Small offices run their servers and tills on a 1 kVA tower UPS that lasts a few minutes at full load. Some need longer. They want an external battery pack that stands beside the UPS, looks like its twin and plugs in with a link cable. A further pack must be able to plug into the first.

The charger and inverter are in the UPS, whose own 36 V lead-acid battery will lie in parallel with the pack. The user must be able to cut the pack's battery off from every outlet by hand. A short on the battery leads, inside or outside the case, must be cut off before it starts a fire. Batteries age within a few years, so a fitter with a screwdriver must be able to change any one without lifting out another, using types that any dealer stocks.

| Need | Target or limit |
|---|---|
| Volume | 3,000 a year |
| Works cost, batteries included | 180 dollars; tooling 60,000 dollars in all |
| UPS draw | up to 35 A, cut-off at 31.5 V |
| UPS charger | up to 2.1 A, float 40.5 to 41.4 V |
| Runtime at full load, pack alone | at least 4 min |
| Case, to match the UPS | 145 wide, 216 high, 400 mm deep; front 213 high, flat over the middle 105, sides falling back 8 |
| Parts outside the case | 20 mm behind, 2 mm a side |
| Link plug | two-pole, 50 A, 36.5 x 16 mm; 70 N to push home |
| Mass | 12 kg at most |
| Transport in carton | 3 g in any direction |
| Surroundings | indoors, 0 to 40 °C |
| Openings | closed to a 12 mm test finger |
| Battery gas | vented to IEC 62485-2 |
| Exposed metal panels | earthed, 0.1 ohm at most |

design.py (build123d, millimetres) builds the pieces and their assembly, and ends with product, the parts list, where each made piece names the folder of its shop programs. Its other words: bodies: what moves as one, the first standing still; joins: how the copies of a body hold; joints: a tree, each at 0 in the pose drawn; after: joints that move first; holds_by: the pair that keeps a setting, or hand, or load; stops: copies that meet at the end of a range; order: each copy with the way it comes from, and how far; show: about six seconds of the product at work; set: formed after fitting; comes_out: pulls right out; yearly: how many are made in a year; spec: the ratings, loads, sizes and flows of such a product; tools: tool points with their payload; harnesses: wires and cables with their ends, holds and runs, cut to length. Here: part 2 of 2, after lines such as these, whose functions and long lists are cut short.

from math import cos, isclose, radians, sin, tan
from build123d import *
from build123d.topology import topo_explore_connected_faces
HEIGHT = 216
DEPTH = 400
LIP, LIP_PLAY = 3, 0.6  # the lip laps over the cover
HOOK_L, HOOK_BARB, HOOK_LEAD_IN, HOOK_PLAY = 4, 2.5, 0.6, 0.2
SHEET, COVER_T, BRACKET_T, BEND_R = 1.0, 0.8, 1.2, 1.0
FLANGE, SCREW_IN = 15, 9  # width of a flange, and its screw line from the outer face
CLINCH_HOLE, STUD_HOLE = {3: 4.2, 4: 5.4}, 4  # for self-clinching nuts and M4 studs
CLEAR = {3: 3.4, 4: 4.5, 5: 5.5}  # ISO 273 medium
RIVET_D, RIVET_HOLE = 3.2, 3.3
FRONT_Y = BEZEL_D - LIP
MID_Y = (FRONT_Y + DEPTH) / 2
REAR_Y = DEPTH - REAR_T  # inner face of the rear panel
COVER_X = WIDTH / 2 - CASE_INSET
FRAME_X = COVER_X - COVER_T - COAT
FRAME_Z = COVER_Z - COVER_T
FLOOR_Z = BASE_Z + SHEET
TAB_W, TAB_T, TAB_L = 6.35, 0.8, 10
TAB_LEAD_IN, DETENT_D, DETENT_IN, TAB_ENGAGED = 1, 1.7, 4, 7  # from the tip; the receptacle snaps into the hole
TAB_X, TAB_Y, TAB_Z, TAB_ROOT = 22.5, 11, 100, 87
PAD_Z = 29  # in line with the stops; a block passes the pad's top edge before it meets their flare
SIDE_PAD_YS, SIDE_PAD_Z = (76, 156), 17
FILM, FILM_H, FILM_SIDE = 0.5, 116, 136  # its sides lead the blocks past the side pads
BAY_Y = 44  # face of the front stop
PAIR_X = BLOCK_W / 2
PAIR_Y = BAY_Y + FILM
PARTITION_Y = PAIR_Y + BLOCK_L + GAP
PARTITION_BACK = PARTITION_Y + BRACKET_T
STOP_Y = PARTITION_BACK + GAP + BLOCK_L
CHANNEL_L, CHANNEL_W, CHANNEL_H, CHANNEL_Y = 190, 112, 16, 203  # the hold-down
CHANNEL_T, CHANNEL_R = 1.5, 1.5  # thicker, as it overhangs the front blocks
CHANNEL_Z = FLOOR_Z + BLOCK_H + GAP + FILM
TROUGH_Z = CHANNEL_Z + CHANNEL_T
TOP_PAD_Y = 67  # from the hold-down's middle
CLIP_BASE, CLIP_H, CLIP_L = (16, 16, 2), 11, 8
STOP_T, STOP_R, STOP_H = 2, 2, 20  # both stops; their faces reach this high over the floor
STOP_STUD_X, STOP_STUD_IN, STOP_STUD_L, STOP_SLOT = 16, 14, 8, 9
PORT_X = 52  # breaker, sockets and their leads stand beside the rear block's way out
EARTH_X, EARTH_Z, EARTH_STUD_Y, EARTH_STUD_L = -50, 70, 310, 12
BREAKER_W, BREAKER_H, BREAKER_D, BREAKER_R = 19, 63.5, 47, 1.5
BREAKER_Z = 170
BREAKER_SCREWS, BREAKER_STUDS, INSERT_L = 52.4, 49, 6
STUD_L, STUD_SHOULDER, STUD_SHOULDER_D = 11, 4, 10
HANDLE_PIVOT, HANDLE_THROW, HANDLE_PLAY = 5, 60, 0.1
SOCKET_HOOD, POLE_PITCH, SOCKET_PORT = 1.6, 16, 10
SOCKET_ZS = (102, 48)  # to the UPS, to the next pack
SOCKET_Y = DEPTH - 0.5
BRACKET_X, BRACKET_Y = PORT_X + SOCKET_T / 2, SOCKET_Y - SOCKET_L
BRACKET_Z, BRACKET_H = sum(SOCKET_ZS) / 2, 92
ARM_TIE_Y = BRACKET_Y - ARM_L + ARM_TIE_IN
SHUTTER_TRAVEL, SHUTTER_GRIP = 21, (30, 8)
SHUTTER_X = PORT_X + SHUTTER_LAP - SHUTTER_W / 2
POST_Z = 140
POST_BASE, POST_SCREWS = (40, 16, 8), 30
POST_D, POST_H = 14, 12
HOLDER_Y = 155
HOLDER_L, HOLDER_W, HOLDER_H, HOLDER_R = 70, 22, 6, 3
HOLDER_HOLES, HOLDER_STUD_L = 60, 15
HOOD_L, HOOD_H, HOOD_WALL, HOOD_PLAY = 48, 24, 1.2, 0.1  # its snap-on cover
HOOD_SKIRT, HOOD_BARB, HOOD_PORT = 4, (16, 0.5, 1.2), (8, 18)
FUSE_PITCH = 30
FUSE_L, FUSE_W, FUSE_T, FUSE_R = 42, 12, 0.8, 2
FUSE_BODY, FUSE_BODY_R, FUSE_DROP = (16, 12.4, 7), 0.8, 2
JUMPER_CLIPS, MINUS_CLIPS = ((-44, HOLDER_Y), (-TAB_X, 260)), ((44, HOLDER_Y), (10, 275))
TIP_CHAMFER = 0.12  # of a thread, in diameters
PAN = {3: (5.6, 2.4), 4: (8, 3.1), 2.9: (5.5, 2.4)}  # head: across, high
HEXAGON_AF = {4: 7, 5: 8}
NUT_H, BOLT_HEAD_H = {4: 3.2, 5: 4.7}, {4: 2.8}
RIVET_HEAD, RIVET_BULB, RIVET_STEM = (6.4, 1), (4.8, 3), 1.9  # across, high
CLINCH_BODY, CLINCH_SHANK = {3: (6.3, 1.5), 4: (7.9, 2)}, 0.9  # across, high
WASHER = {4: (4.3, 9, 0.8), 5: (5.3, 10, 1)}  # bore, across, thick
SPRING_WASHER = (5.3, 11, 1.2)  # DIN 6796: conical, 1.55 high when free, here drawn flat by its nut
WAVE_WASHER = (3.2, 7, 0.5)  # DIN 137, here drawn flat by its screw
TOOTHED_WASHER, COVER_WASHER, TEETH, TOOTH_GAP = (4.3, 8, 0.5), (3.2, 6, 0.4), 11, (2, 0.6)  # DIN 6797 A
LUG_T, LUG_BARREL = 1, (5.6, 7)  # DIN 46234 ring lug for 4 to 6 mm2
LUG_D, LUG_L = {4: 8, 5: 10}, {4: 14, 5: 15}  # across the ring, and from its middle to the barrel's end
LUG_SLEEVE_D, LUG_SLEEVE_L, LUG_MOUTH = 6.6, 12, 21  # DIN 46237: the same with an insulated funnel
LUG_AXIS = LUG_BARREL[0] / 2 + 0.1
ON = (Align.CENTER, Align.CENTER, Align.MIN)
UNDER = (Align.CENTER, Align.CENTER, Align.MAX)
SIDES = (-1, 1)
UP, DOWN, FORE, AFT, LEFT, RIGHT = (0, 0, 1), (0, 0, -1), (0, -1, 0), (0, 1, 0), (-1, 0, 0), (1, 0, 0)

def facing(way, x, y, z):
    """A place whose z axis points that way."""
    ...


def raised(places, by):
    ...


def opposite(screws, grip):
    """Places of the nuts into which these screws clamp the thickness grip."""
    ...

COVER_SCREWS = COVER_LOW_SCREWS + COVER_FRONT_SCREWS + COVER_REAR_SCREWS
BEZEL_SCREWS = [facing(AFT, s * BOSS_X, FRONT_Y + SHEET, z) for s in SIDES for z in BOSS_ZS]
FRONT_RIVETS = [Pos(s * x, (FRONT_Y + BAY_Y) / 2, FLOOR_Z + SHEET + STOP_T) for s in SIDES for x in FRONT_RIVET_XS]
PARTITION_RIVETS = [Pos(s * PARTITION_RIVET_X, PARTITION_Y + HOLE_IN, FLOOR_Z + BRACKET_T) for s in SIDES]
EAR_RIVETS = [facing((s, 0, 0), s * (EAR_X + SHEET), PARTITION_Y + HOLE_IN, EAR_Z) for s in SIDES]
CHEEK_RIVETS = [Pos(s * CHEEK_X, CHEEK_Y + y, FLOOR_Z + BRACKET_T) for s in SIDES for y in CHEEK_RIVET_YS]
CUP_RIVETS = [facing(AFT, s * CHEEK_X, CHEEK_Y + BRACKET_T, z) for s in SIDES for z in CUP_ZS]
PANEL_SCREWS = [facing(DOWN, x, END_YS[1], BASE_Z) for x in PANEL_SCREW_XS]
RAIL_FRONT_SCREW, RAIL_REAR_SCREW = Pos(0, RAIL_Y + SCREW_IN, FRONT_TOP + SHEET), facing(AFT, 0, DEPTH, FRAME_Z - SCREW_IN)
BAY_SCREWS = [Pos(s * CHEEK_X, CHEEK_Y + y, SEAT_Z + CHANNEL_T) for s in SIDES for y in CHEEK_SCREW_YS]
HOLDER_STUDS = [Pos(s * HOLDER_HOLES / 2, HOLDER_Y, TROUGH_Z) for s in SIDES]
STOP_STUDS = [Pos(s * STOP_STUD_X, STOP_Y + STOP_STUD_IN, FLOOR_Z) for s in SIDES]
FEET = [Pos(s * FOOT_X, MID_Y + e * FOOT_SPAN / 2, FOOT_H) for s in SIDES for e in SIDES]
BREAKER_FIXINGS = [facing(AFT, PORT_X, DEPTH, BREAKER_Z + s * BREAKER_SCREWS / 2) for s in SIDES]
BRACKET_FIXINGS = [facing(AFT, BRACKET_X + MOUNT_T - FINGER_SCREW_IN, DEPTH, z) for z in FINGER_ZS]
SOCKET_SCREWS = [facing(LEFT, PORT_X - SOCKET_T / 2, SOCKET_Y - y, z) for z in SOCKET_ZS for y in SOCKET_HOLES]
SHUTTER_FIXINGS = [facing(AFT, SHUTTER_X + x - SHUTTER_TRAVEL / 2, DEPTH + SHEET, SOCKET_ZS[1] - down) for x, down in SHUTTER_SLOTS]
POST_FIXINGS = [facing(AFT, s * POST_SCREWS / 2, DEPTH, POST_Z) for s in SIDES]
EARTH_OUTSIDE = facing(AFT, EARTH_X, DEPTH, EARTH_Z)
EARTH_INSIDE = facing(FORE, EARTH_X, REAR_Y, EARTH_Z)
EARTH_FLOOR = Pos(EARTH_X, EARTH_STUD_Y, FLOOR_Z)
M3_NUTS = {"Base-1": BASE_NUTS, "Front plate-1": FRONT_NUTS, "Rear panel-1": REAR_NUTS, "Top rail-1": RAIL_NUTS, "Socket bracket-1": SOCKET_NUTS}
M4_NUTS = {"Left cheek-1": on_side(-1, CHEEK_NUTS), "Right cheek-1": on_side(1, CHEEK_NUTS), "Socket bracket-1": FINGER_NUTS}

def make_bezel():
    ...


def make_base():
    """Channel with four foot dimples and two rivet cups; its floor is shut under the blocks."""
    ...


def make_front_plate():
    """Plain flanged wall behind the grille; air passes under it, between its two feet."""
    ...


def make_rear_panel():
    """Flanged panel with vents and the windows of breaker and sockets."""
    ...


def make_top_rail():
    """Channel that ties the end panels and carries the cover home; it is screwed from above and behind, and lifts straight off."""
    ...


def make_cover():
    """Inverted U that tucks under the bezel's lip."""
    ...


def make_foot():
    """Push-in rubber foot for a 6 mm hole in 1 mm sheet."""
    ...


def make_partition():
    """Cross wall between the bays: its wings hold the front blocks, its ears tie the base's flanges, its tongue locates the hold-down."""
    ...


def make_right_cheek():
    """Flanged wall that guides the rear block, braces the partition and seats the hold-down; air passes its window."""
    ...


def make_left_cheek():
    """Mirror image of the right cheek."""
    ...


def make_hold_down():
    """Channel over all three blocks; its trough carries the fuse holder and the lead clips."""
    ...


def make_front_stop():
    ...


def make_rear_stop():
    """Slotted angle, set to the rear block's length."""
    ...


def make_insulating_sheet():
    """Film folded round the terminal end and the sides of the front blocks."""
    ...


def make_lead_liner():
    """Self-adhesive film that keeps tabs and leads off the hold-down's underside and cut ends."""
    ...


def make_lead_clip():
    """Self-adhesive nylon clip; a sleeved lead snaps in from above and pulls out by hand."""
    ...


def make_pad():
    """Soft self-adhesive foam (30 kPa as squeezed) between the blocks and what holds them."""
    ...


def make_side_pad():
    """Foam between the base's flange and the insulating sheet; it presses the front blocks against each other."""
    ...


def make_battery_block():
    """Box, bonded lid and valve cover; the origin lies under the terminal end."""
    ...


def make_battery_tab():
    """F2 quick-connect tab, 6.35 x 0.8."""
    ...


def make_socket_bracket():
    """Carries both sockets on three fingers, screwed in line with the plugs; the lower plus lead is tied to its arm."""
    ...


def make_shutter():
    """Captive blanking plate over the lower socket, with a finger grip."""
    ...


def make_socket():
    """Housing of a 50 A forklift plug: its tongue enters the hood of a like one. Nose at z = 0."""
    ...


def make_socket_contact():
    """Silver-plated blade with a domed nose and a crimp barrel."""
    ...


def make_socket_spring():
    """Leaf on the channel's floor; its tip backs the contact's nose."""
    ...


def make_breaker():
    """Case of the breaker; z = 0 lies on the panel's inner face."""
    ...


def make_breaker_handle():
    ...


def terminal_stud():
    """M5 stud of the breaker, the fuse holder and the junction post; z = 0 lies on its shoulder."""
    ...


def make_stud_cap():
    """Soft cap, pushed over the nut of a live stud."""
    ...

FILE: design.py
def make_minus_post():
    """Insulating base of the junction post, with two M3 inserts; z = 0 lies on the panel's inner face."""
    long, wide, high = POST_BASE
    with BuildPart() as post:
        with BuildSketch():
            SlotOverall(long, wide)
        extrude(amount=high)
        Cylinder(POST_D / 2, POST_H, align=ON)
        with GridLocations(POST_SCREWS, 0, 2, 1):
            Cylinder(3 / 2, INSERT_L, align=ON, mode=Mode.SUBTRACT)
    return post.part


def make_fuse_holder():
    """Base of a strip holder 30, with two fixing holes and a groove for each of its cover's barbs."""
    long, deep, high = HOOD_BARB
    with BuildPart() as holder:
        with BuildSketch():
            RectangleRounded(HOLDER_L, HOLDER_W, HOLDER_R)
            with GridLocations(HOLDER_HOLES, 0, 2, 1):
                Circle(CLEAR[4] / 2, mode=Mode.SUBTRACT)
        extrude(amount=HOLDER_H)
        with Locations(*[(0, s * HOLDER_W / 2, HOLDER_H - HOOD_SKIRT + high / 2) for s in SIDES]):
            Box(long + 2 * HOOD_PLAY, 2 * (deep + HOOD_PLAY), high + 2 * HOOD_PLAY, mode=Mode.SUBTRACT)
    return holder.part


def make_fuse_cover():
    """Snaps over the fuse and both studs; the lugs leave by two ports in its front wall."""
    long, deep, high = HOOD_BARB
    inside, rim = HOLDER_W + 2 * HOOD_PLAY, HOLDER_H - HOOD_SKIRT
    with BuildPart() as cover:
        with Locations((0, 0, rim)):
            Box(HOOD_L, inside + 2 * HOOD_WALL, HOOD_H - rim, align=ON)
        fillet(cover.edges().group_by(Axis.Z)[-1], HOOD_WALL)
        Box(HOOD_L - 2 * HOOD_WALL, inside, HOOD_H - HOOD_WALL, align=ON, mode=Mode.SUBTRACT)
        Box(HOOD_L, inside, HOLDER_H, align=ON, mode=Mode.SUBTRACT)
        with Locations(*[(s * FUSE_PITCH / 2, -inside / 2) for s in SIDES]):
            Box(HOOD_PORT[0], 4 * HOOD_WALL, HOOD_PORT[1], align=ON, mode=Mode.SUBTRACT)
        with Locations(*[(0, s * HOLDER_W / 2, rim) for s in SIDES]):
            Box(long, 2 * deep, high, align=ON)
    return cover.part


def make_fuse():
    """Strip fuse 30, M5."""
    with BuildPart() as fuse:
        with Locations((0, 0, -FUSE_DROP)):
            Box(*FUSE_BODY, align=ON)
        fillet(fuse.edges(), FUSE_BODY_R)
        with BuildSketch():
            RectangleRounded(FUSE_L, FUSE_W, FUSE_R)
            with GridLocations(FUSE_PITCH, 0, 2, 1):
                Circle(CLEAR[5] / 2, mode=Mode.SUBTRACT)
        extrude(amount=FUSE_T)
    return fuse.part


# ---------------------------------------------------------------- standard parts


def pan_screw(d, length, pointed=False):
    across, high = PAN[d]
    tip_r, tip_l = (0.1 * d, 0.8 * d) if pointed else (d / 2 - TIP_CHAMFER * d, TIP_CHAMFER * d)
    with BuildPart() as screw:
        with BuildSketch(Plane.XZ) as half:
            Polygon((0, -length), (tip_r, -length), (d / 2, tip_l - length), (d / 2, 0), (across / 2, 0), (across / 2, high), (0, high), align=None)
            fillet(half.vertices().sort_by_distance((across / 2, high))[0], high / 2)
        revolve(axis=Axis.Z)
        # cross recess
        for plane in (Plane.XZ, Plane.YZ):
            with BuildSketch(plane):
                Polygon((-0.15 * d, 0.4 * high), (0.15 * d, 0.4 * high), (d / 2, high), (-d / 2, high), align=None)
            extrude(amount=0.11 * d, both=True, mode=Mode.SUBTRACT)
    return screw.part


def hexagon(d, high):
    with BuildPart() as body:
        Cylinder(HEXAGON_AF[d] / 2 + 0.7, high, align=ON)
        chamfer(body.edges().filter_by(GeomType.CIRCLE), 0.72)
        with BuildSketch():
            RegularPolygon(HEXAGON_AF[d] / 2, 6, major_radius=False)
        extrude(amount=high, mode=Mode.INTERSECT)
    return body.part


def nut(d):
    with BuildPart() as part:
        add(hexagon(d, NUT_H[d]))
        Cylinder(d / 2, NUT_H[d], align=ON, mode=Mode.SUBTRACT)
    return part.part


def clinch_nut(d):
    """Self-clinching nut, without the knurl and undercut that the sheet flows into."""
    across, high = CLINCH_BODY[d]
    with BuildPart() as part:
        Cylinder(across / 2, high, align=ON)
        Cylinder(CLINCH_HOLE[d] / 2, CLINCH_SHANK, align=UNDER)
        Cylinder(d / 2, 2 * high, mode=Mode.SUBTRACT)
    return part.part


def bolt(d, length):
    with BuildPart() as part:
        Cylinder(d / 2, length, align=UNDER)
        chamfer(part.edges().sort_by(Axis.Z)[0], TIP_CHAMFER * d)
        add(hexagon(d, BOLT_HEAD_H[d]))
    return part.part


def washer(bore, across, t, teeth=0):
    with BuildPart() as part:
        with BuildSketch():
            Circle(across / 2)
            Circle(bore / 2, mode=Mode.SUBTRACT)
            if teeth:
                with PolarLocations(across / 2, teeth):
                    Rectangle(*TOOTH_GAP, mode=Mode.SUBTRACT)
        extrude(amount=t)
    return part.part


def ring_lug(d):
    """Tinned crimp lug; its barrel points along x."""
    bore, across, (barrel_d, barrel_l) = WASHER[d][0], LUG_D[d], LUG_BARREL
    with BuildPart() as lug:
        with BuildSketch():
            Circle(across / 2)
            Rectangle(LUG_L[d] - barrel_l + 1, barrel_d - 1, align=(Align.MIN, Align.CENTER))
            Circle(bore / 2, mode=Mode.SUBTRACT)
        extrude(amount=LUG_T)
        with Locations(facing(RIGHT, LUG_L[d], 0, LUG_AXIS)):
            Cylinder(barrel_d / 2, barrel_l, align=UNDER)
    return lug.part


def make_lug_sleeve():
    with BuildPart() as sleeve:
        with BuildSketch(Plane.YZ.offset(LUG_MOUTH)):
            with Locations((0, LUG_AXIS)):
                Circle(LUG_SLEEVE_D / 2)
                Circle(LUG_BARREL[0] / 2, mode=Mode.SUBTRACT)
        extrude(amount=-LUG_SLEEVE_L)
    return sleeve.part


def blind_rivet(grip):
    """As set from the head's side: the bulb, which stands on z = 0, is formed in place."""
    with BuildPart() as rivet:
        Cylinder(RIVET_BULB[0] / 2, RIVET_BULB[1], align=ON)
        fillet(rivet.edges().sort_by(Axis.Z)[-1], RIVET_BULB[1] / 2)
        Cylinder(RIVET_D / 2, grip, align=UNDER)
        with Locations((0, 0, -grip)):
            Cone(RIVET_D / 2, RIVET_HEAD[0] / 2, RIVET_HEAD[1], align=UNDER)
            Cylinder(RIVET_STEM / 2, RIVET_HEAD[1], align=UNDER, mode=Mode.SUBTRACT)
    return rivet.part


def clinch_stud(length):
    """Self-clinching stud, without the ribbed head that sinks flush into the sheet."""
    with BuildPart() as stud:
        Cylinder(STUD_HOLE / 2, length, align=ON)
        chamfer(stud.edges().sort_by(Axis.Z)[-1], TIP_CHAMFER * STUD_HOLE)
    return stud.part


# ---------------------------------------------------------------- places of the units

BLOCKS = [Pos(-PAIR_X, PAIR_Y, FLOOR_Z), Pos(PAIR_X, PAIR_Y, FLOOR_Z), Pos(0, STOP_Y, FLOOR_Z) * Rot(0, 0, 180)]
TABS = [block * Pos(s * TAB_X, TAB_Y) for block in BLOCKS for s in SIDES]  # each block's plus, then its minus
PADS = [*[facing(FORE, s * PAIR_X, PARTITION_Y, PAD_Z) for s in SIDES], facing(AFT, 0, PARTITION_BACK, PAD_Z),
        *[facing(DOWN, x, CHANNEL_Y + e * TOP_PAD_Y, CHANNEL_Z - FILM) * Rot(0, 0, 90) for x, e in ((-PAIR_X, -1), (PAIR_X, -1), (0, 1))]]
SIDE_PADS = [facing((-s, 0, 0), s * (FRAME_X - SHEET), y, SIDE_PAD_Z) for y in SIDE_PAD_YS for s in SIDES]
CLIPS = [Pos(x, y, TROUGH_Z) for x, y in JUMPER_CLIPS + MINUS_CLIPS]
SOCKETS = [facing(FORE, PORT_X, SOCKET_Y, z) for z in SOCKET_ZS]
CONTACTS = [socket * Pos(0, -s * POLE_PITCH / 2) for socket in SOCKETS for s in SIDES]  # plus above minus
BREAKER = facing(FORE, PORT_X, REAR_Y, BREAKER_Z)
POST = facing(FORE, 0, REAR_Y, POST_Z)
HOLDER = Pos(0, HOLDER_Y, TROUGH_Z)
FUSE = HOLDER * Pos(0, 0, HOLDER_H + STUD_SHOULDER)
FUSE_STUDS = [FUSE * Pos(s * FUSE_PITCH / 2, 0) for s in SIDES]

# Faces under the ring lugs, and the angle at which each lug leaves its stud
BREAKER_LOAD, BREAKER_LINE = (BREAKER * Pos(0, s * BREAKER_STUDS / 2, BREAKER_D + STUD_SHOULDER) for s in SIDES)  # line above load
POST_STUD = POST * Pos(0, 0, POST_H + STUD_SHOULDER)
TERMINALS = [*[(seat, [270]) for seat in raised(FUSE_STUDS, FUSE_T)],
             (BREAKER_LINE, [230]), (BREAKER_LOAD, [290, 85]), (POST_STUD, [280, 335, 200])]
LUGS = [seat * Pos(0, 0, k * LUG_T) * Rot(0, 0, angle) for seat, angles in TERMINALS for k, angle in enumerate(angles)]
OVER_LUGS = [seat * Pos(0, 0, len(angles) * LUG_T) for seat, angles in TERMINALS]
TERMINAL_NUTS = raised(OVER_LUGS, WASHER[5][2] + SPRING_WASHER[2])
STUD_CAPS = {1: 3, 2: 4, 3: 5}  # each cap, and the nut on the breaker or the post that it covers
EARTH_LUGS = raised([EARTH_FLOOR * Rot(0, 0, 90), EARTH_INSIDE * Rot(0, 0, -90)], TOOTHED_WASHER[2])
EARTH_LOCK_NUT = EARTH_OUTSIDE * Pos(0, 0, TOOTHED_WASHER[2])
EARTH_WASHERS = [*raised(EARTH_LUGS, LUG_T), *(EARTH_LOCK_NUT * Pos(0, 0, NUT_H[4] + k * WASHER[4][2]) for k in (0, 1))]
EARTH_FLOOR_NUT, EARTH_BOLT, _, EARTH_OUTER_NUT = raised(EARTH_WASHERS, WASHER[4][2])

if __name__ == "__main__":
    m3x5, m3x22, m4x6, tapping = pan_screw(3, 5), pan_screw(3, 22), pan_screw(4, 6), pan_screw(2.9, 9.5, pointed=True)
    front_rivet, base_rivet, cup_rivet = blind_rivet(2 * SHEET + STOP_T), blind_rivet(SHEET + BRACKET_T), blind_rivet(2 * BRACKET_T)
    foot, pad, side_pad, clip = make_foot(), make_pad(), make_side_pad(), make_lead_clip()
    block, tab = make_battery_block(), make_battery_tab()
    socket, contact, leaf = make_socket(), make_socket_contact(), make_socket_spring()
    m5_stud, stud_cap, lug_sleeve = terminal_stud(), make_stud_cap(), make_lug_sleeve()
    m5_nut, m4_nut, wave_washer = nut(5), nut(4), washer(*WAVE_WASHER)
    m3_clinch, m4_clinch, stop_stud, holder_stud = clinch_nut(3), clinch_nut(4), clinch_stud(STOP_STUD_L), clinch_stud(HOLDER_STUD_L)
    m5_washer, m4_washer, m5_lug, m4_lug = washer(*WASHER[5]), washer(*WASHER[4]), ring_lug(5), ring_lug(4)
    spring_washer, toothed_washer, cover_washer = washer(*SPRING_WASHER), washer(*TOOTHED_WASHER, TEETH), washer(*COVER_WASHER, TEETH)
    assembly = Compound(children=[
        Location() * make_base(),  # Base-1
        Location() * make_front_plate(),  # Front plate-1
        Location() * make_front_stop(),  # Front stop-1
        Location() * make_partition(),  # Partition-1
        Location() * make_left_cheek(),  # Left cheek-1
        Location() * make_right_cheek(),  # Right cheek-1
        *[place * front_rivet for place in FRONT_RIVETS],  # Front rivet
        *[place * base_rivet for place in PARTITION_RIVETS + CHEEK_RIVETS + opposite(EAR_RIVETS, SHEET + BRACKET_T)],  # Base rivet
        *[place * cup_rivet for place in CUP_RIVETS],  # Partition rivet
        *[place * m3_clinch for places in M3_NUTS.values() for place in places],  # Case nut
        *[place * m4_clinch for places in M4_NUTS.values() for place in places],  # Bracket nut
        *[place * stop_stud for place in raised(STOP_STUDS, -SHEET)],  # Stop stud
        *[place * foot for place in FEET],  # Foot
        Location() * make_bezel(),  # Bezel-1
        *[place * tapping for place in BEZEL_SCREWS],  # Bezel screw
        Location() * make_top_rail(),  # Top rail-1
        *[place * m3x5 for place in (RAIL_FRONT_SCREW, RAIL_REAR_SCREW)],  # Rail screw
        Location() * make_rear_panel(),  # Rear panel-1
        *[place * m3x5 for place in PANEL_SCREWS],  # Panel screw
        Location() * make_cover(),  # Cover-1
        *[place * cover_washer for place in COVER_SCREWS],  # Cover washer
        *[place * m3x5 for place in raised(COVER_SCREWS, COVER_WASHER[2])],  # Cover screw
        *[place * block for place in BLOCKS],  # Battery block
        *[place * tab for place in TABS],  # Battery tab
        *[place * pad for place in PADS],  # Pad
        *[place * side_pad for place in SIDE_PADS],  # Side pad
        Location((0, BAY_Y, FLOOR_Z)) * make_insulating_sheet(),  # Insulating sheet-1
        Location((0, STOP_Y, FLOOR_Z)) * make_rear_stop(),  # Rear stop-1
        Location() * make_hold_down(),  # Hold-down-1
        Location() * make_lead_liner(),  # Lead liner-1
        *[place * clip for place in CLIPS],  # Lead clip
        *[place * toothed_washer for place in raised(STOP_STUDS, STOP_T)],  # Bay washer
        *[place * m4_nut for place in raised(STOP_STUDS, STOP_T + TOOTHED_WASHER[2])],  # Stop nut
        *[place * m4x6 for place in BAY_SCREWS],  # Bay screw
        Location() * make_socket_bracket(),  # Socket bracket-1
        *[place * m4x6 for place in BRACKET_FIXINGS],  # Bracket screw
        *[place * socket for place in SOCKETS],  # Socket
        *[place * contact for place in CONTACTS],  # Socket contact
        *[place * leaf for place in CONTACTS],  # Socket spring
        *[place * wave_washer for place in SOCKET_SCREWS],  # Socket washer
        *[place * m3x22 for place in raised(SOCKET_SCREWS, WAVE_WASHER[2])],  # Socket screw
        facing(AFT, SHUTTER_X, DEPTH, SOCKET_ZS[1]) * make_shutter(),  # Shutter-1
        *[place * m3x5 for place in SHUTTER_FIXINGS],  # Shutter screw
        BREAKER * make_breaker(),  # Breaker-1
        BREAKER * Pos(0, 0, HANDLE_PIVOT) * Rot(HANDLE_THROW / 2, 0, 0) * make_breaker_handle(),  # Breaker handle-1
        *[place * m5_stud for place in (BREAKER_LINE, BREAKER_LOAD)],  # Breaker stud
        *[place * m3x5 for place in BREAKER_FIXINGS],  # Breaker screw
        POST * make_minus_post(),  # Minus post-1
        POST_STUD * m5_stud,  # Post stud-1
        *[place * m3x5 for place in POST_FIXINGS],  # Post screw
        *[place * holder_stud for place in raised(HOLDER_STUDS, -CHANNEL_T)],  # Holder stud
        HOLDER * make_fuse_holder(),  # Fuse holder-1
        *[place * m5_stud for place in FUSE_STUDS],  # Fuse stud
        *[place * m4_washer for place in raised(HOLDER_STUDS, HOLDER_H)],  # Holder washer
        *[place * m4_nut for place in raised(HOLDER_STUDS, HOLDER_H + WASHER[4][2])],  # Holder nut
        FUSE * make_fuse(),  # Fuse-1
        *[place * m5_lug for place in LUGS],  # Ring lug
        *[place * lug_sleeve for place in LUGS],  # Lug sleeve
        *[place * m5_washer for place in OVER_LUGS],  # Terminal washer
        *[place * spring_washer for place in raised(OVER_LUGS, WASHER[5][2])],  # Spring washer
        *[place * m5_nut for place in TERMINAL_NUTS],  # Terminal nut
        *[TERMINAL_NUTS[n - 1] * stud_cap for n in STUD_CAPS.values()],  # Stud cap
        HOLDER * make_fuse_cover(),  # Fuse cover-1
        EARTH_FLOOR * Pos(0, 0, -SHEET) * clinch_stud(EARTH_STUD_L),  # Earth stud-1
        EARTH_BOLT * bolt(4, 16),  # Earth bolt-1
        *[place * toothed_washer for place in (EARTH_FLOOR, EARTH_INSIDE, EARTH_OUTSIDE)],  # Toothed washer
        *[place * m4_lug for place in EARTH_LUGS],  # Earth lug
        *[place * m4_washer for place in EARTH_WASHERS],  # Earth washer
        *[place * m4_nut for place in (EARTH_FLOOR_NUT, EARTH_LOCK_NUT, EARTH_OUTER_NUT)],  # Earth nut
    ])

# ---------------------------------------------------------------- wiring

# String: minus post > right block > 40 A fuse > left block > rear block > line stud of the 40 A breaker.
# The fuse lies between the blocks, so that it also clears a short of the battery leads; its two leads are the service break.
# The line stud carries the string's lead alone. Both sockets hang in parallel on the load stud, so OFF parts the string from both.
# The load and charger are in the UPS, on the upper socket; a further pack, behind its own breaker, goes on the lower one.
# From socket to socket passes only what the UPS draws, 35 A at most, however many packs share it.
# Earth: the bolt in the rear panel > the stud in the base > the cover, by the toothed washers of its screws.
AMPS = 35
RED, BLACK = "6 mm2 silicone red", "6 mm2 silicone black"  # good for 54 A


def tab_end(n, after="Bay screw-4"):
    """An insulated receptacle, pushed on only when every stud is tight and the hold-down is fast."""
    place = TABS[n - 1] * Pos(0, TAB_L - TAB_ENGAGED, TAB_Z - TAB_T / 2)
    return {"on": f"Battery tab-{n}", "by": "spade 6.3", "at": place.position, "out": place.y_axis.direction, "row": RIGHT, "after": after}


def lug_end(on, lug, place, d=4, length=LUG_L[4]):
    mouth = place * Pos(length, 0, LUG_AXIS)
    return {"on": on, "drawn": lug, "by": f"ring M{d}", "at": mouth.position, "out": mouth.x_axis.direction}


def stud_end(on, n):
    return lug_end(on, f"Lug sleeve-{n}", LUGS[n - 1], 5, LUG_MOUTH)


def socket_leads(name, n, plus_lug, minus_lug):
    """From the breaker's load stud and the minus post to a socket."""
    plus, minus = stud_end("Breaker stud-2", plus_lug), stud_end("Post stud-1", minus_lug)
    socket = {"on": "Socket bracket-1", "drawn": f"Socket-{n}", "by": "SB50", "at": [PORT_X, BRACKET_Y, SOCKET_ZS[n - 1]],
              "out": FORE, "row": DOWN, "keyed": "the sockets are in parallel, so either takes either cable"}
    return {"name": name, "after": "Ring lug-8", "ends": {"socket": socket, "plus": plus, "minus": minus},
            "wires": [["OUT+", "plus.1", "socket.1", RED, AMPS], ["BAT-", "minus.1", "socket.2", BLACK, AMPS]]}


def clips(*numbers):
    return {f"c{n}": {"by": f"Lead clip-{n}", "at": (CLIPS[n - 1] * Pos(0, 0, CLIP_H)).position, "along": AFT} for n in numbers}


def fuse_lead(name, side, n, net):
    """Bolted to the fuse on the bench; its receptacle goes on last of all, and comes off first."""
    return {"name": name, "after": "Ring lug-2", "ends": {"tab": tab_end(n + 1, "Fuse cover-1"), "stud": stud_end(f"Fuse stud-{n}", n)},
            "runs": [{"via": ["tab", 72, [side * 17, 105, 124], "stud"], "cover": "red braid"}], "wires": [[net, "tab.1", "stud.1", RED, AMPS]]}


HARNESSES = [
    fuse_lead("Left fuse lead", -1, 1, "+12V FUSED"),
    fuse_lead("Right fuse lead", 1, 2, "+12V"),
    {"name": "Jumper", "after": "Bay screw-4", "ends": {"front": tab_end(1), "rear": tab_end(6)}, "holds": clips(1, 2),
     "runs": [{"via": ["front", 91, [-46, 107, 118], "c1", 112, "c2", 75, [-TAB_X, 297, 119], "rear"], "cover": "braid"}],
     "wires": [["+24V", "front.1", "rear.1", BLACK, AMPS]]},
    {"name": "Plus lead", "after": "Bay screw-4", "ends": {"tab": tab_end(5), "stud": stud_end("Breaker stud-1", 3)},
     "runs": [{"via": ["tab", 110, [23, 309, 123], [24, 322, 152], "stud"], "cover": "red braid"}],
     "wires": [["BAT+", "tab.1", "stud.1", RED, AMPS]]},
    {"name": "Minus lead", "after": "Bay screw-4", "ends": {"tab": tab_end(4), "stud": stud_end("Post stud-1", 8)}, "holds": clips(3, 4),
     "runs": [{"via": ["tab", 91, [46, 107, 118], "c3", 130, "c4", 134, [-8, 320, 126], [-34, 360, 129], "stud"], "cover": "braid"}],
     "wires": [["BAT-", "tab.1", "stud.1", BLACK, AMPS]]},
    {**socket_leads("UPS socket leads", 1, 5, 7),
     "runs": [["socket", 150, [53, 320, 120], [54, 308, 158], [55, 326, 183], "plus"],
              ["socket", 130, [50, 328, 96], [43, 318, 110], [38, 334, 124], [38, 362, 122], "minus"]]},
    {**socket_leads("Chain socket leads", 2, 4, 6),
     "holds": {"tie": {"tie": "Socket bracket-1", "at": [BRACKET_X - 3.5, ARM_TIE_Y, BRACKET_Z], "along": UP}},
     "runs": [{"via": ["socket", 54, "tie", 67, [61, 330, 101], "plus"], "cover": "red braid"},
              ["socket", 149, [50, 332, 44], [42, 329, 62], [38, 352, 78], [28, 374, 90], [9, 380, 103], "minus"]]},
    {"name": "Earth lead", "after": "@earth bolt",
     "ends": {"base": lug_end("Earth stud-1", "Earth lug-1", EARTH_LUGS[0]), "panel": lug_end("Earth bolt-1", "Earth lug-2", EARTH_LUGS[1])},
     "runs": [["base", 100, "panel"]], "wires": [["PE", "base.1", "panel.1", "4 mm2 green-yellow"]]},
]

# ---------------------------------------------------------------- product


def copies(name, *numbers):
    return [f"{name}-{n}" for n in numbers]


def put(names, way, travel):
    return {"put": [names] if isinstance(names, str) else names, "from": way, "travel": travel}


def made(folder, material="galvanised steel DX51D", finish="zinc steel", **more):
    return {"folder": folder, "material": material, "finish": finish, **more}


def battery(n):
    return [f"Battery block-{n}", *copies("Battery tab", 2 * n - 1, 2 * n)]


def connector(n):
    return [f"Socket-{n}", *copies("Socket contact", 2 * n - 1, 2 * n), *copies("Socket spring", 2 * n - 1, 2 * n)]


def lugs(*numbers):
    return copies("Ring lug", *numbers) + copies("Lug sleeve", *numbers)


def with_nuts(sheet):
    """Steps that take this sheet and press its clinch nuts in."""
    return [{"put": [sheet]}, *[put(name, place.z_axis.direction, 8) for name, (host, place) in CLINCH_NUTS.items() if host == sheet]]


def terminal_steps(way, *numbers):
    return [put(copies(name, *numbers), way, 20) for name in ("Terminal washer", "Spring washer", "Terminal nut")]


def stud_of(unit):
    return {"bought": unit, "material": "brass C360", "finish": "brass", "grams": 4.5,
            "threads": [{"male": True, "d": 5, "pitch": 0.8, "from": [0, 0, 0], "to": [0, 0, STUD_L]}]}


def inserts(*spots):
    return [{"male": False, "d": 3, "pitch": 0.5, "from": [x, y, 0], "to": [x, y, INSERT_L]} for x, y in spots]


def screw_joint(name, place):
    return {"name": name, "type": "screw", "on": "case", "moves": name, "at": place.position, "axis": place.z_axis.direction,
            "pitch": 0.5, "range": [0, UNDONE], "comes_out": True}

CLINCH_NUTS = {f"{name}-{n}": seat for name, nuts in (("Case nut", M3_NUTS), ("Bracket nut", M4_NUTS))
               for n, seat in enumerate([(sheet, place) for sheet in nuts for place in nuts[sheet]], 1)}
BATTERY = "sealed lead-acid battery 12 V 7 Ah, F2 tabs"
CONNECTOR = "two-pole battery connector SB50, 50 A 600 V, keyed for 36 V"
CIRCUIT_BREAKER = "circuit breaker switch, one pole, 40 A 80 V DC, M5 studs"
FUSE_HOLDER = "holder for a strip fuse 30, M5 studs, 58 V DC"
JUNCTION_POST = "insulated junction post, M5 stud, 100 A"
RING_LUG = "insulated ring lug M5, DIN 46237 5-6"
PLUG_FORCE, BLOCK_SHOCK, PAD_FORCE = 70, 62, 45  # newtons, all estimates: to push a plug home; of one block at 3 g in transport; of a pad
UNDONE = 13 * 360
COVER_UNDONE = {f"cover screw {n + 1}": UNDONE for n in range(len(COVER_SCREWS))}
SHUTTER_SLACK = {f"shutter screw {n + 1}": 360 for n in range(len(SHUTTER_FIXINGS))}

product = {
    "name": "External UPS battery pack, tower, 36 V 7 Ah",
    "yearly": 3000,
    "pieces": {
        "Bezel": made("bezel", "ABS V0", "#242525 plastic"),
        "Base": made("base", "galvanised steel S250GD"),
        "Front plate": made("front_plate"),
        "Front stop": made("front_stop", "steel DC01", "blackened steel"),
        "Partition": made("partition"),
        "Left cheek": made("left_cheek"),
        "Right cheek": made("right_cheek"),
        "Top rail": made("top_rail"),
        "Hold-down": made("hold_down"),
        "Rear stop": made("rear_stop"),
        "Socket bracket": made("socket_bracket"),
        "Cover": made("cover", "steel DC01", "#242525 paint"),
        "Rear panel": made("rear_panel", "steel DC01", "#242525 paint"),
        "Shutter": made("shutter", "PC V0", "#242525 plastic"),
        "Insulating sheet": made("insulating_sheet", "PC V0", "black plastic", flexible=True),
        "Lead liner": made("lead_liner", "PC V0", "black plastic", flexible=True),
        "Pad": made("pad", "foam", "black foam"),
        "Side pad": made("side_pad", "foam", "black foam"),
        "Battery block": {"bought": BATTERY, "material": "ABS", "finish": "dark grey plastic", "grams": 2100},
        "Battery tab": {"bought": BATTERY, "material": "brass C260", "finish": "tin", "grams": 0.7},
        "Socket": {"bought": CONNECTOR, "material": "PC V0", "finish": "grey plastic", "grams": 20},
        "Socket contact": {"bought": CONNECTOR, "material": "copper", "finish": "silver", "grams": 8},
        "Socket spring": {"bought": CONNECTOR, "material": "stainless spring steel 301", "finish": "stainless steel", "grams": 0.7},
        "Breaker": {"bought": CIRCUIT_BREAKER, "material": "PBT-GF30 V0", "finish": "black plastic", "grams": 88,
                    "threads": inserts(*[(0, s * BREAKER_SCREWS / 2) for s in SIDES])},
        "Breaker handle": {"bought": CIRCUIT_BREAKER, "material": "PA6 V0", "finish": "white plastic", "grams": 3},
        "Breaker stud": stud_of(CIRCUIT_BREAKER),
        "Minus post": {"bought": JUNCTION_POST, "material": "PA6-GF30 V0", "finish": "black plastic", "grams": 8,
                       "threads": inserts(*[(s * POST_SCREWS / 2, 0) for s in SIDES])},
        "Post stud": stud_of(JUNCTION_POST),
        "Fuse holder": {"bought": FUSE_HOLDER, "material": "PA6-GF30 V0", "finish": "black plastic", "grams": 12},
        "Fuse stud": stud_of(FUSE_HOLDER),
        "Fuse cover": {"bought": "snap-on cover of the strip holder 30", "material": "PA6 V0", "finish": "black plastic", "grams": 5},
        "Fuse": {"bought": "strip fuse 30, M5, 40 A 58 V DC", "material": "copper", "finish": "tin", "grams": 5},
        "Lead clip": {"bought": "self-adhesive cable clip, 6 mm", "material": "PA6 V0", "finish": "white plastic", "grams": 0.9},
        "Foot": {"bought": "push-in rubber foot 18 x 3.5 for a 6 mm hole", "material": "rubber", "finish": "black rubber", "grams": 1},
        **{name: {"bought": "multi-grip blind rivet 3.2 x 9, steel, grip 1 to 4.8", "material": "cold-heading steel C10C", "finish": "zinc steel",
                  "grams": 0.7, "set": True} for name in ("Front rivet", "Base rivet", "Partition rivet")},
        **{name: {"bought": "ISO7045 M3x5", "finish": "blackened steel"}
           for name in ("Cover screw", "Panel screw", "Rail screw", "Breaker screw", "Post screw", "Shutter screw")},
        "Cover washer": {"bought": "toothed lock washer DIN 6797 A 3.2", "material": "spring steel", "finish": "zinc steel", "grams": 0.05},
        "Bezel screw": {"bought": "TAPPING 2.9x9.5"},
        "Socket screw": {"bought": "ISO7045 M3x22"},
        "Socket washer": {"bought": "DIN137 M3"},
        "Bay screw": {"bought": "ISO7045 M4x6"},
        "Case nut": {"bought": "CLINCH M3"},
        "Bracket nut": {"bought": "CLINCH M4"},
        "Bracket screw": {"bought": "ISO7045 M4x6", "finish": "blackened steel"},
        "Stop stud": {"bought": "STUD M4x8"},
        "Stop nut": {"bought": "ISO4032 M4"},
        "Holder stud": {"bought": "STUD M4x15"},
        "Holder washer": {"bought": "ISO7089 M4"},
        "Holder nut": {"bought": "ISO4032 M4"},
        "Ring lug": {"bought": RING_LUG, "material": "copper", "finish": "tin", "grams": 1.6},
        "Lug sleeve": {"bought": RING_LUG, "material": "PA6 V0", "finish": "yellow plastic", "grams": 0.1},
        "Stud cap": {"bought": "insulating cap for an M5 nut", "material": "silicone", "finish": "black rubber", "grams": 0.9},
        "Earth lug": {"bought": "ring lug M4, DIN 46234 4-6", "material": "copper", "finish": "tin", "grams": 1.5},
        "Terminal washer": {"bought": "ISO7089 M5"},
        "Spring washer": {"bought": "conical spring washer DIN 6796 for M5", "material": "spring steel", "finish": "blackened steel", "grams": 0.7},
        "Terminal nut": {"bought": "ISO4032 M5"},
        "Earth stud": {"bought": "STUD M4x12"},
        "Earth bolt": {"bought": "ISO4017 M4x16"},
        **{name: {"bought": "toothed lock washer DIN 6797 A 4.3", "material": "spring steel", "finish": "zinc steel", "grams": 0.1}
           for name in ("Toothed washer", "Bay washer")},
        "Earth washer": {"bought": "ISO7089 M4"},
        "Earth nut": {"bought": "ISO4032 M4"},
    },
    "bodies": {
        "case": ["Base-1"],
        "breaker handle": ["Breaker handle-1"],
        "shutter": ["Shutter-1"],
        "cover": ["Cover-1"],
        **{name: [f"Shutter screw-{n + 1}"] for n, name in enumerate(SHUTTER_SLACK)},
        **{name: [f"Cover screw-{n + 1}", f"Cover washer-{n + 1}"] for n, name in enumerate(COVER_UNDONE)},
    },
    "joins": [
        # studs and nuts are clinched: the sheet flows into their undercuts, and no interference holds them
        *[[name, "Base-1", "press"] for name in ("Earth stud-1", *copies("Stop stud", 1, 2))],
        *[[name, "Hold-down-1", "press"] for name in copies("Holder stud", 1, 2)],
        *[[name, sheet, "press"] for name, (sheet, _) in CLINCH_NUTS.items()],
        # each block comes with its tabs set in resin
        *[[name, battery(n)[0], "glue"] for n in (1, 2, 3) for name in battery(n)[1:]],
        *[[name, "Base-1", "snap"] for name in copies("Foot", 1, 2, 3, 4)],
        *[[f"Stud cap-{cap}", f"Terminal nut-{n}", "press"] for cap, n in STUD_CAPS.items()],
        ["Fuse cover-1", "Fuse holder-1", "snap"],
        # liner, clips and foam are self-adhesive, the side pads on both faces; nothing is stuck to a block
        *[[name, "Hold-down-1", "glue"] for name in ("Lead liner-1", *copies("Lead clip", 1, 2, 3, 4))],
        *[[name, "Partition-1", "glue"] for name in copies("Pad", 1, 2, 3)],
        *[[name, "Lead liner-1", "glue"] for name in copies("Pad", 4, 5, 6)],
        *[[name, other, "glue"] for name in copies("Side pad", 1, 2, 3, 4) for other in ("Base-1", "Insulating sheet-1")],
    ],
    "joints": [
        {"name": "breaker", "type": "hinge", "on": "case", "moves": "breaker handle", "at": [PORT_X, REAR_Y - HANDLE_PIVOT, BREAKER_Z],
         "axis": LEFT, "range": [0, HANDLE_THROW], "holds_by": ["Breaker handle-1", "Breaker-1"]},
        *map(screw_joint, SHUTTER_SLACK, SHUTTER_FIXINGS),
        {"name": "shutter", "type": "slide", "on": "case", "moves": "shutter", "at": [SHUTTER_X, DEPTH, SOCKET_ZS[1]], "axis": LEFT,
         "range": [0, SHUTTER_TRAVEL], "after": SHUTTER_SLACK, "holds_by": ["Shutter screw-1", "Shutter-1"]},
        *map(screw_joint, COVER_UNDONE, COVER_SCREWS),
        # ten screws hold the cover; it has no track, but rides on the top rail and is carried by hand once it overhangs
        {"name": "cover", "type": "slide", "on": "case", "moves": "cover", "at": [0, MID_Y, FRAME_Z], "axis": AFT,
         "range": [0, DEPTH - FRONT_Y], "after": COVER_UNDONE, "holds_by": ["Cover screw-2", "Cover-1"], "comes_out": True},
    ],
    "stops": [
        *[{"joint": "breaker", "at": at, "between": ["Breaker handle-1", "Breaker-1"]} for at in (0, HANDLE_THROW)],
        *[{"joint": "shutter", "at": at, "between": ["Shutter-1", "Shutter screw-1"]} for at in (0, SHUTTER_TRAVEL)],
        {"joint": "cover", "at": 0, "between": ["Cover-1", "Bezel-1"]},
    ],
    "harnesses": HARNESSES,
    "order": [
        # chassis
        *with_nuts("Base-1"),
        put(["Earth stud-1", *copies("Stop stud", 1, 2)], DOWN, 20),
        {"group": "front plate", "steps": with_nuts("Front plate-1")},
        put("@front plate", FORE, 30),
        {"put": ["Front stop-1"], "path": [[0, 0, 25], [0, 30, 0], [0, 0, HEIGHT]]},
        {"group": "left cheek", "steps": with_nuts("Left cheek-1")},
        {"group": "right cheek", "steps": with_nuts("Right cheek-1")},
        {"group": "bay walls", "steps": [
            {"put": ["Partition-1"]},
            put("@left cheek", AFT, 30),
            put("@right cheek", AFT, 30),
            put(copies("Partition rivet", 1, 2, 3, 4), FORE, 25)]},
        put("@bay walls", UP, 30),
        put(copies("Front rivet", 1, 2, 3, 4) + copies("Base rivet", 1, 2, 3, 4, 5, 6), DOWN, 10),
        put("Base rivet-7", LEFT, 10),
        put("Base rivet-8", RIGHT, 10),
        put(copies("Foot", 1, 2, 3, 4), DOWN, 10),
        {"put": ["Bezel-1"], "path": [[0, 0, HOOK_BARB + 0.5], [0, -30, 0]]},
        {"put": copies("Bezel screw", 1, 2, 3, 4), "path": [[0, 30, 0], [0, 0, HEIGHT]]},
        put("Rear stop-1", UP, 110),
        put(copies("Bay washer", 1, 2), UP, 50),
        put(copies("Stop nut", 1, 2), UP, 50),
        # rear panel with its electrics, built and wired on the bench
        {"group": "sockets", "steps": [
            *with_nuts("Socket bracket-1"),
            put(connector(1), LEFT, 20),
            put(connector(2), LEFT, 20),
            put(copies("Socket washer", 1, 2, 3, 4), LEFT, 20),
            put(copies("Socket screw", 1, 2, 3, 4), LEFT, 30)]},
        {"group": "rear panel", "steps": [
            *with_nuts("Rear panel-1"),
            put("@sockets", FORE, 30),
            put(copies("Bracket screw", 1, 2, 3), AFT, 15),
            put(["Breaker-1", "Breaker handle-1", *copies("Breaker stud", 1, 2)], FORE, 40),
            put(copies("Breaker screw", 1, 2), AFT, 15),
            put(["Minus post-1", "Post stud-1"], FORE, 30),
            put(copies("Post screw", 1, 2), AFT, 15),
            put(lugs(3, 4, 6), FORE, 20),
            put(lugs(5, 7), FORE, 20),
            put(lugs(8), FORE, 20),
            *terminal_steps(FORE, 3, 4, 5),
            put(copies("Stud cap", *STUD_CAPS), FORE, 20),
            put("Shutter-1", AFT, 15),
            put(copies("Shutter screw", 1, 2), AFT, 15)]},
        put("@rear panel", AFT, 80),
        put(copies("Panel screw", 1, 2, 3), DOWN, 15),
        # earth lead
        *[put(name, UP, 20) for name in ("Toothed washer-1", "Earth lug-1", "Earth washer-1", "Earth nut-1")],
        {"group": "earth bolt", "steps": [
            {"put": ["Earth bolt-1"]},
            *[put(name, AFT, 20) for name in ("Earth washer-2", "Earth lug-2", "Toothed washer-2")]]},
        {"put": ["@earth bolt"], "path": [[0, -30, 0], [-50, 0, 0]]},
        *[put(name, AFT, 20) for name in ("Toothed washer-3", "Earth nut-2", "Earth washer-3", "Earth washer-4", "Earth nut-3")],
        # the blocks come only now, when every stud of the case is tight and capped
        put(copies("Pad", 1, 2), FORE, 20),
        put("Pad-3", AFT, 20),
        put(copies("Side pad", 1, 2, 3, 4), UP, 30),
        put("Insulating sheet-1", UP, 220),
        *[put(battery(n), UP, 220) for n in (1, 2, 3)],
        # hold-down with its fuse, bolted up on the bench
        {"group": "hold-down", "steps": [
            {"put": ["Hold-down-1"]},
            put(copies("Holder stud", 1, 2), DOWN, 20),
            put("Lead liner-1", DOWN, 20),
            put(copies("Pad", 4, 5, 6), DOWN, 10),
            put(["Fuse holder-1", *copies("Fuse stud", 1, 2)], UP, 20),
            put(copies("Holder washer", 1, 2), UP, 20),
            put(copies("Holder nut", 1, 2), UP, 20),
            put(copies("Lead clip", 1, 2, 3, 4), UP, 20),
            put("Fuse-1", UP, 20),
            put(lugs(1, 2), UP, 20),
            *terminal_steps(UP, 1, 2)]},
        put("@hold-down", UP, 120),
        put(copies("Bay screw", 1, 2, 3, 4), UP, 20),
        put("Fuse cover-1", UP, 30),
        # rail and cover go on over tabs that are all insulated
        {"group": "top rail", "steps": with_nuts("Top rail-1")},
        put("@top rail", UP, 30),
        put("Rail screw-1", UP, 15),
        put("Rail screw-2", AFT, 15),
        {"put": ["Cover-1"], "path": [[0, 2 * LIP, 0], [0, 0, HEIGHT]]},
        *[put(copies(name, 1, 2, 3, 7, 9), LEFT, 15) for name in ("Cover washer", "Cover screw")],
        *[put(copies(name, 4, 5, 6, 8, 10), RIGHT, 15) for name in ("Cover washer", "Cover screw")],
    ],
    "show": [
        {"move": {"breaker": HANDLE_THROW, **SHUTTER_SLACK}, "seconds": 0.6},
        {"move": {"shutter": SHUTTER_TRAVEL, **COVER_UNDONE}, "seconds": 0.9},
        {"move": {"cover": DEPTH - FRONT_Y - FLANGE}, "seconds": 2},
        {"move": {"cover": 0}, "seconds": 1.5},
        {"move": {"shutter": 0, **dict.fromkeys(COVER_UNDONE, 0)}, "seconds": 0.7},
        {"move": {"breaker": 0, **dict.fromkeys(SHUTTER_SLACK, 0)}, "seconds": 0.5},
    ],
    "spec": {
        "size": [2 * (COVER_X + COVER_WASHER[2] + PAN[3][1]), DEPTH + 12.5, HEIGHT],  # over the cover's screw heads and the breaker's handle
        "grams": 10400,
        "volts": 36, "amps": AMPS, "hz": 0, "ka": 0.5, "watts_lost": 15, "cooling": "AN",
        "ip": 20,  # of the case; a fingertip may reach the contacts of an open socket, at 42 V at most
        "mates": [["Fuse-1", "strip fuse 30"], ["Fuse holder-1", "strip holder 30", FUSE.position, UP],
                  ["Fuse stud-1", "stud M5"], ["Post stud-1", "stud M5"], ["Breaker stud-1", "stud M5"], ["Ring lug-1", "lug M5"],
                  ["Socket-1", "forklift plug 50"], ["Socket-2", "forklift plug 50"],
                  ["Battery tab-1", "tab 6.35"], ["Earth bolt-1", "stud M4"]],
        "loads": [{"on": "Socket-1", "newtons": PLUG_FORCE, "way": FORE},
                  # two blocks press on the front pads and one on the rear, while the carton holds the cover's ends
                  {"on": "Hold-down-1", "newtons": 3 * BLOCK_SHOCK, "way": UP, "at": [0, CHANNEL_Y - TOP_PAD_Y / 3, CHANNEL_Z]},
                  {"on": "Partition-1", "newtons": 2 * BLOCK_SHOCK, "way": AFT},
                  {"on": "Front stop-1", "newtons": 2 * (BLOCK_SHOCK + PAD_FORCE), "way": FORE},
                  {"on": "Rear stop-1", "newtons": BLOCK_SHOCK + PAD_FORCE, "way": AFT}],
        # after the cover come the top rail, the receptacles (the fuse's first, which parts the string) and the hold-down
        "swap": {"pull": UP, "grip": "Battery block-3", "release": "cover", "live": False, "tools": True},
    },
}
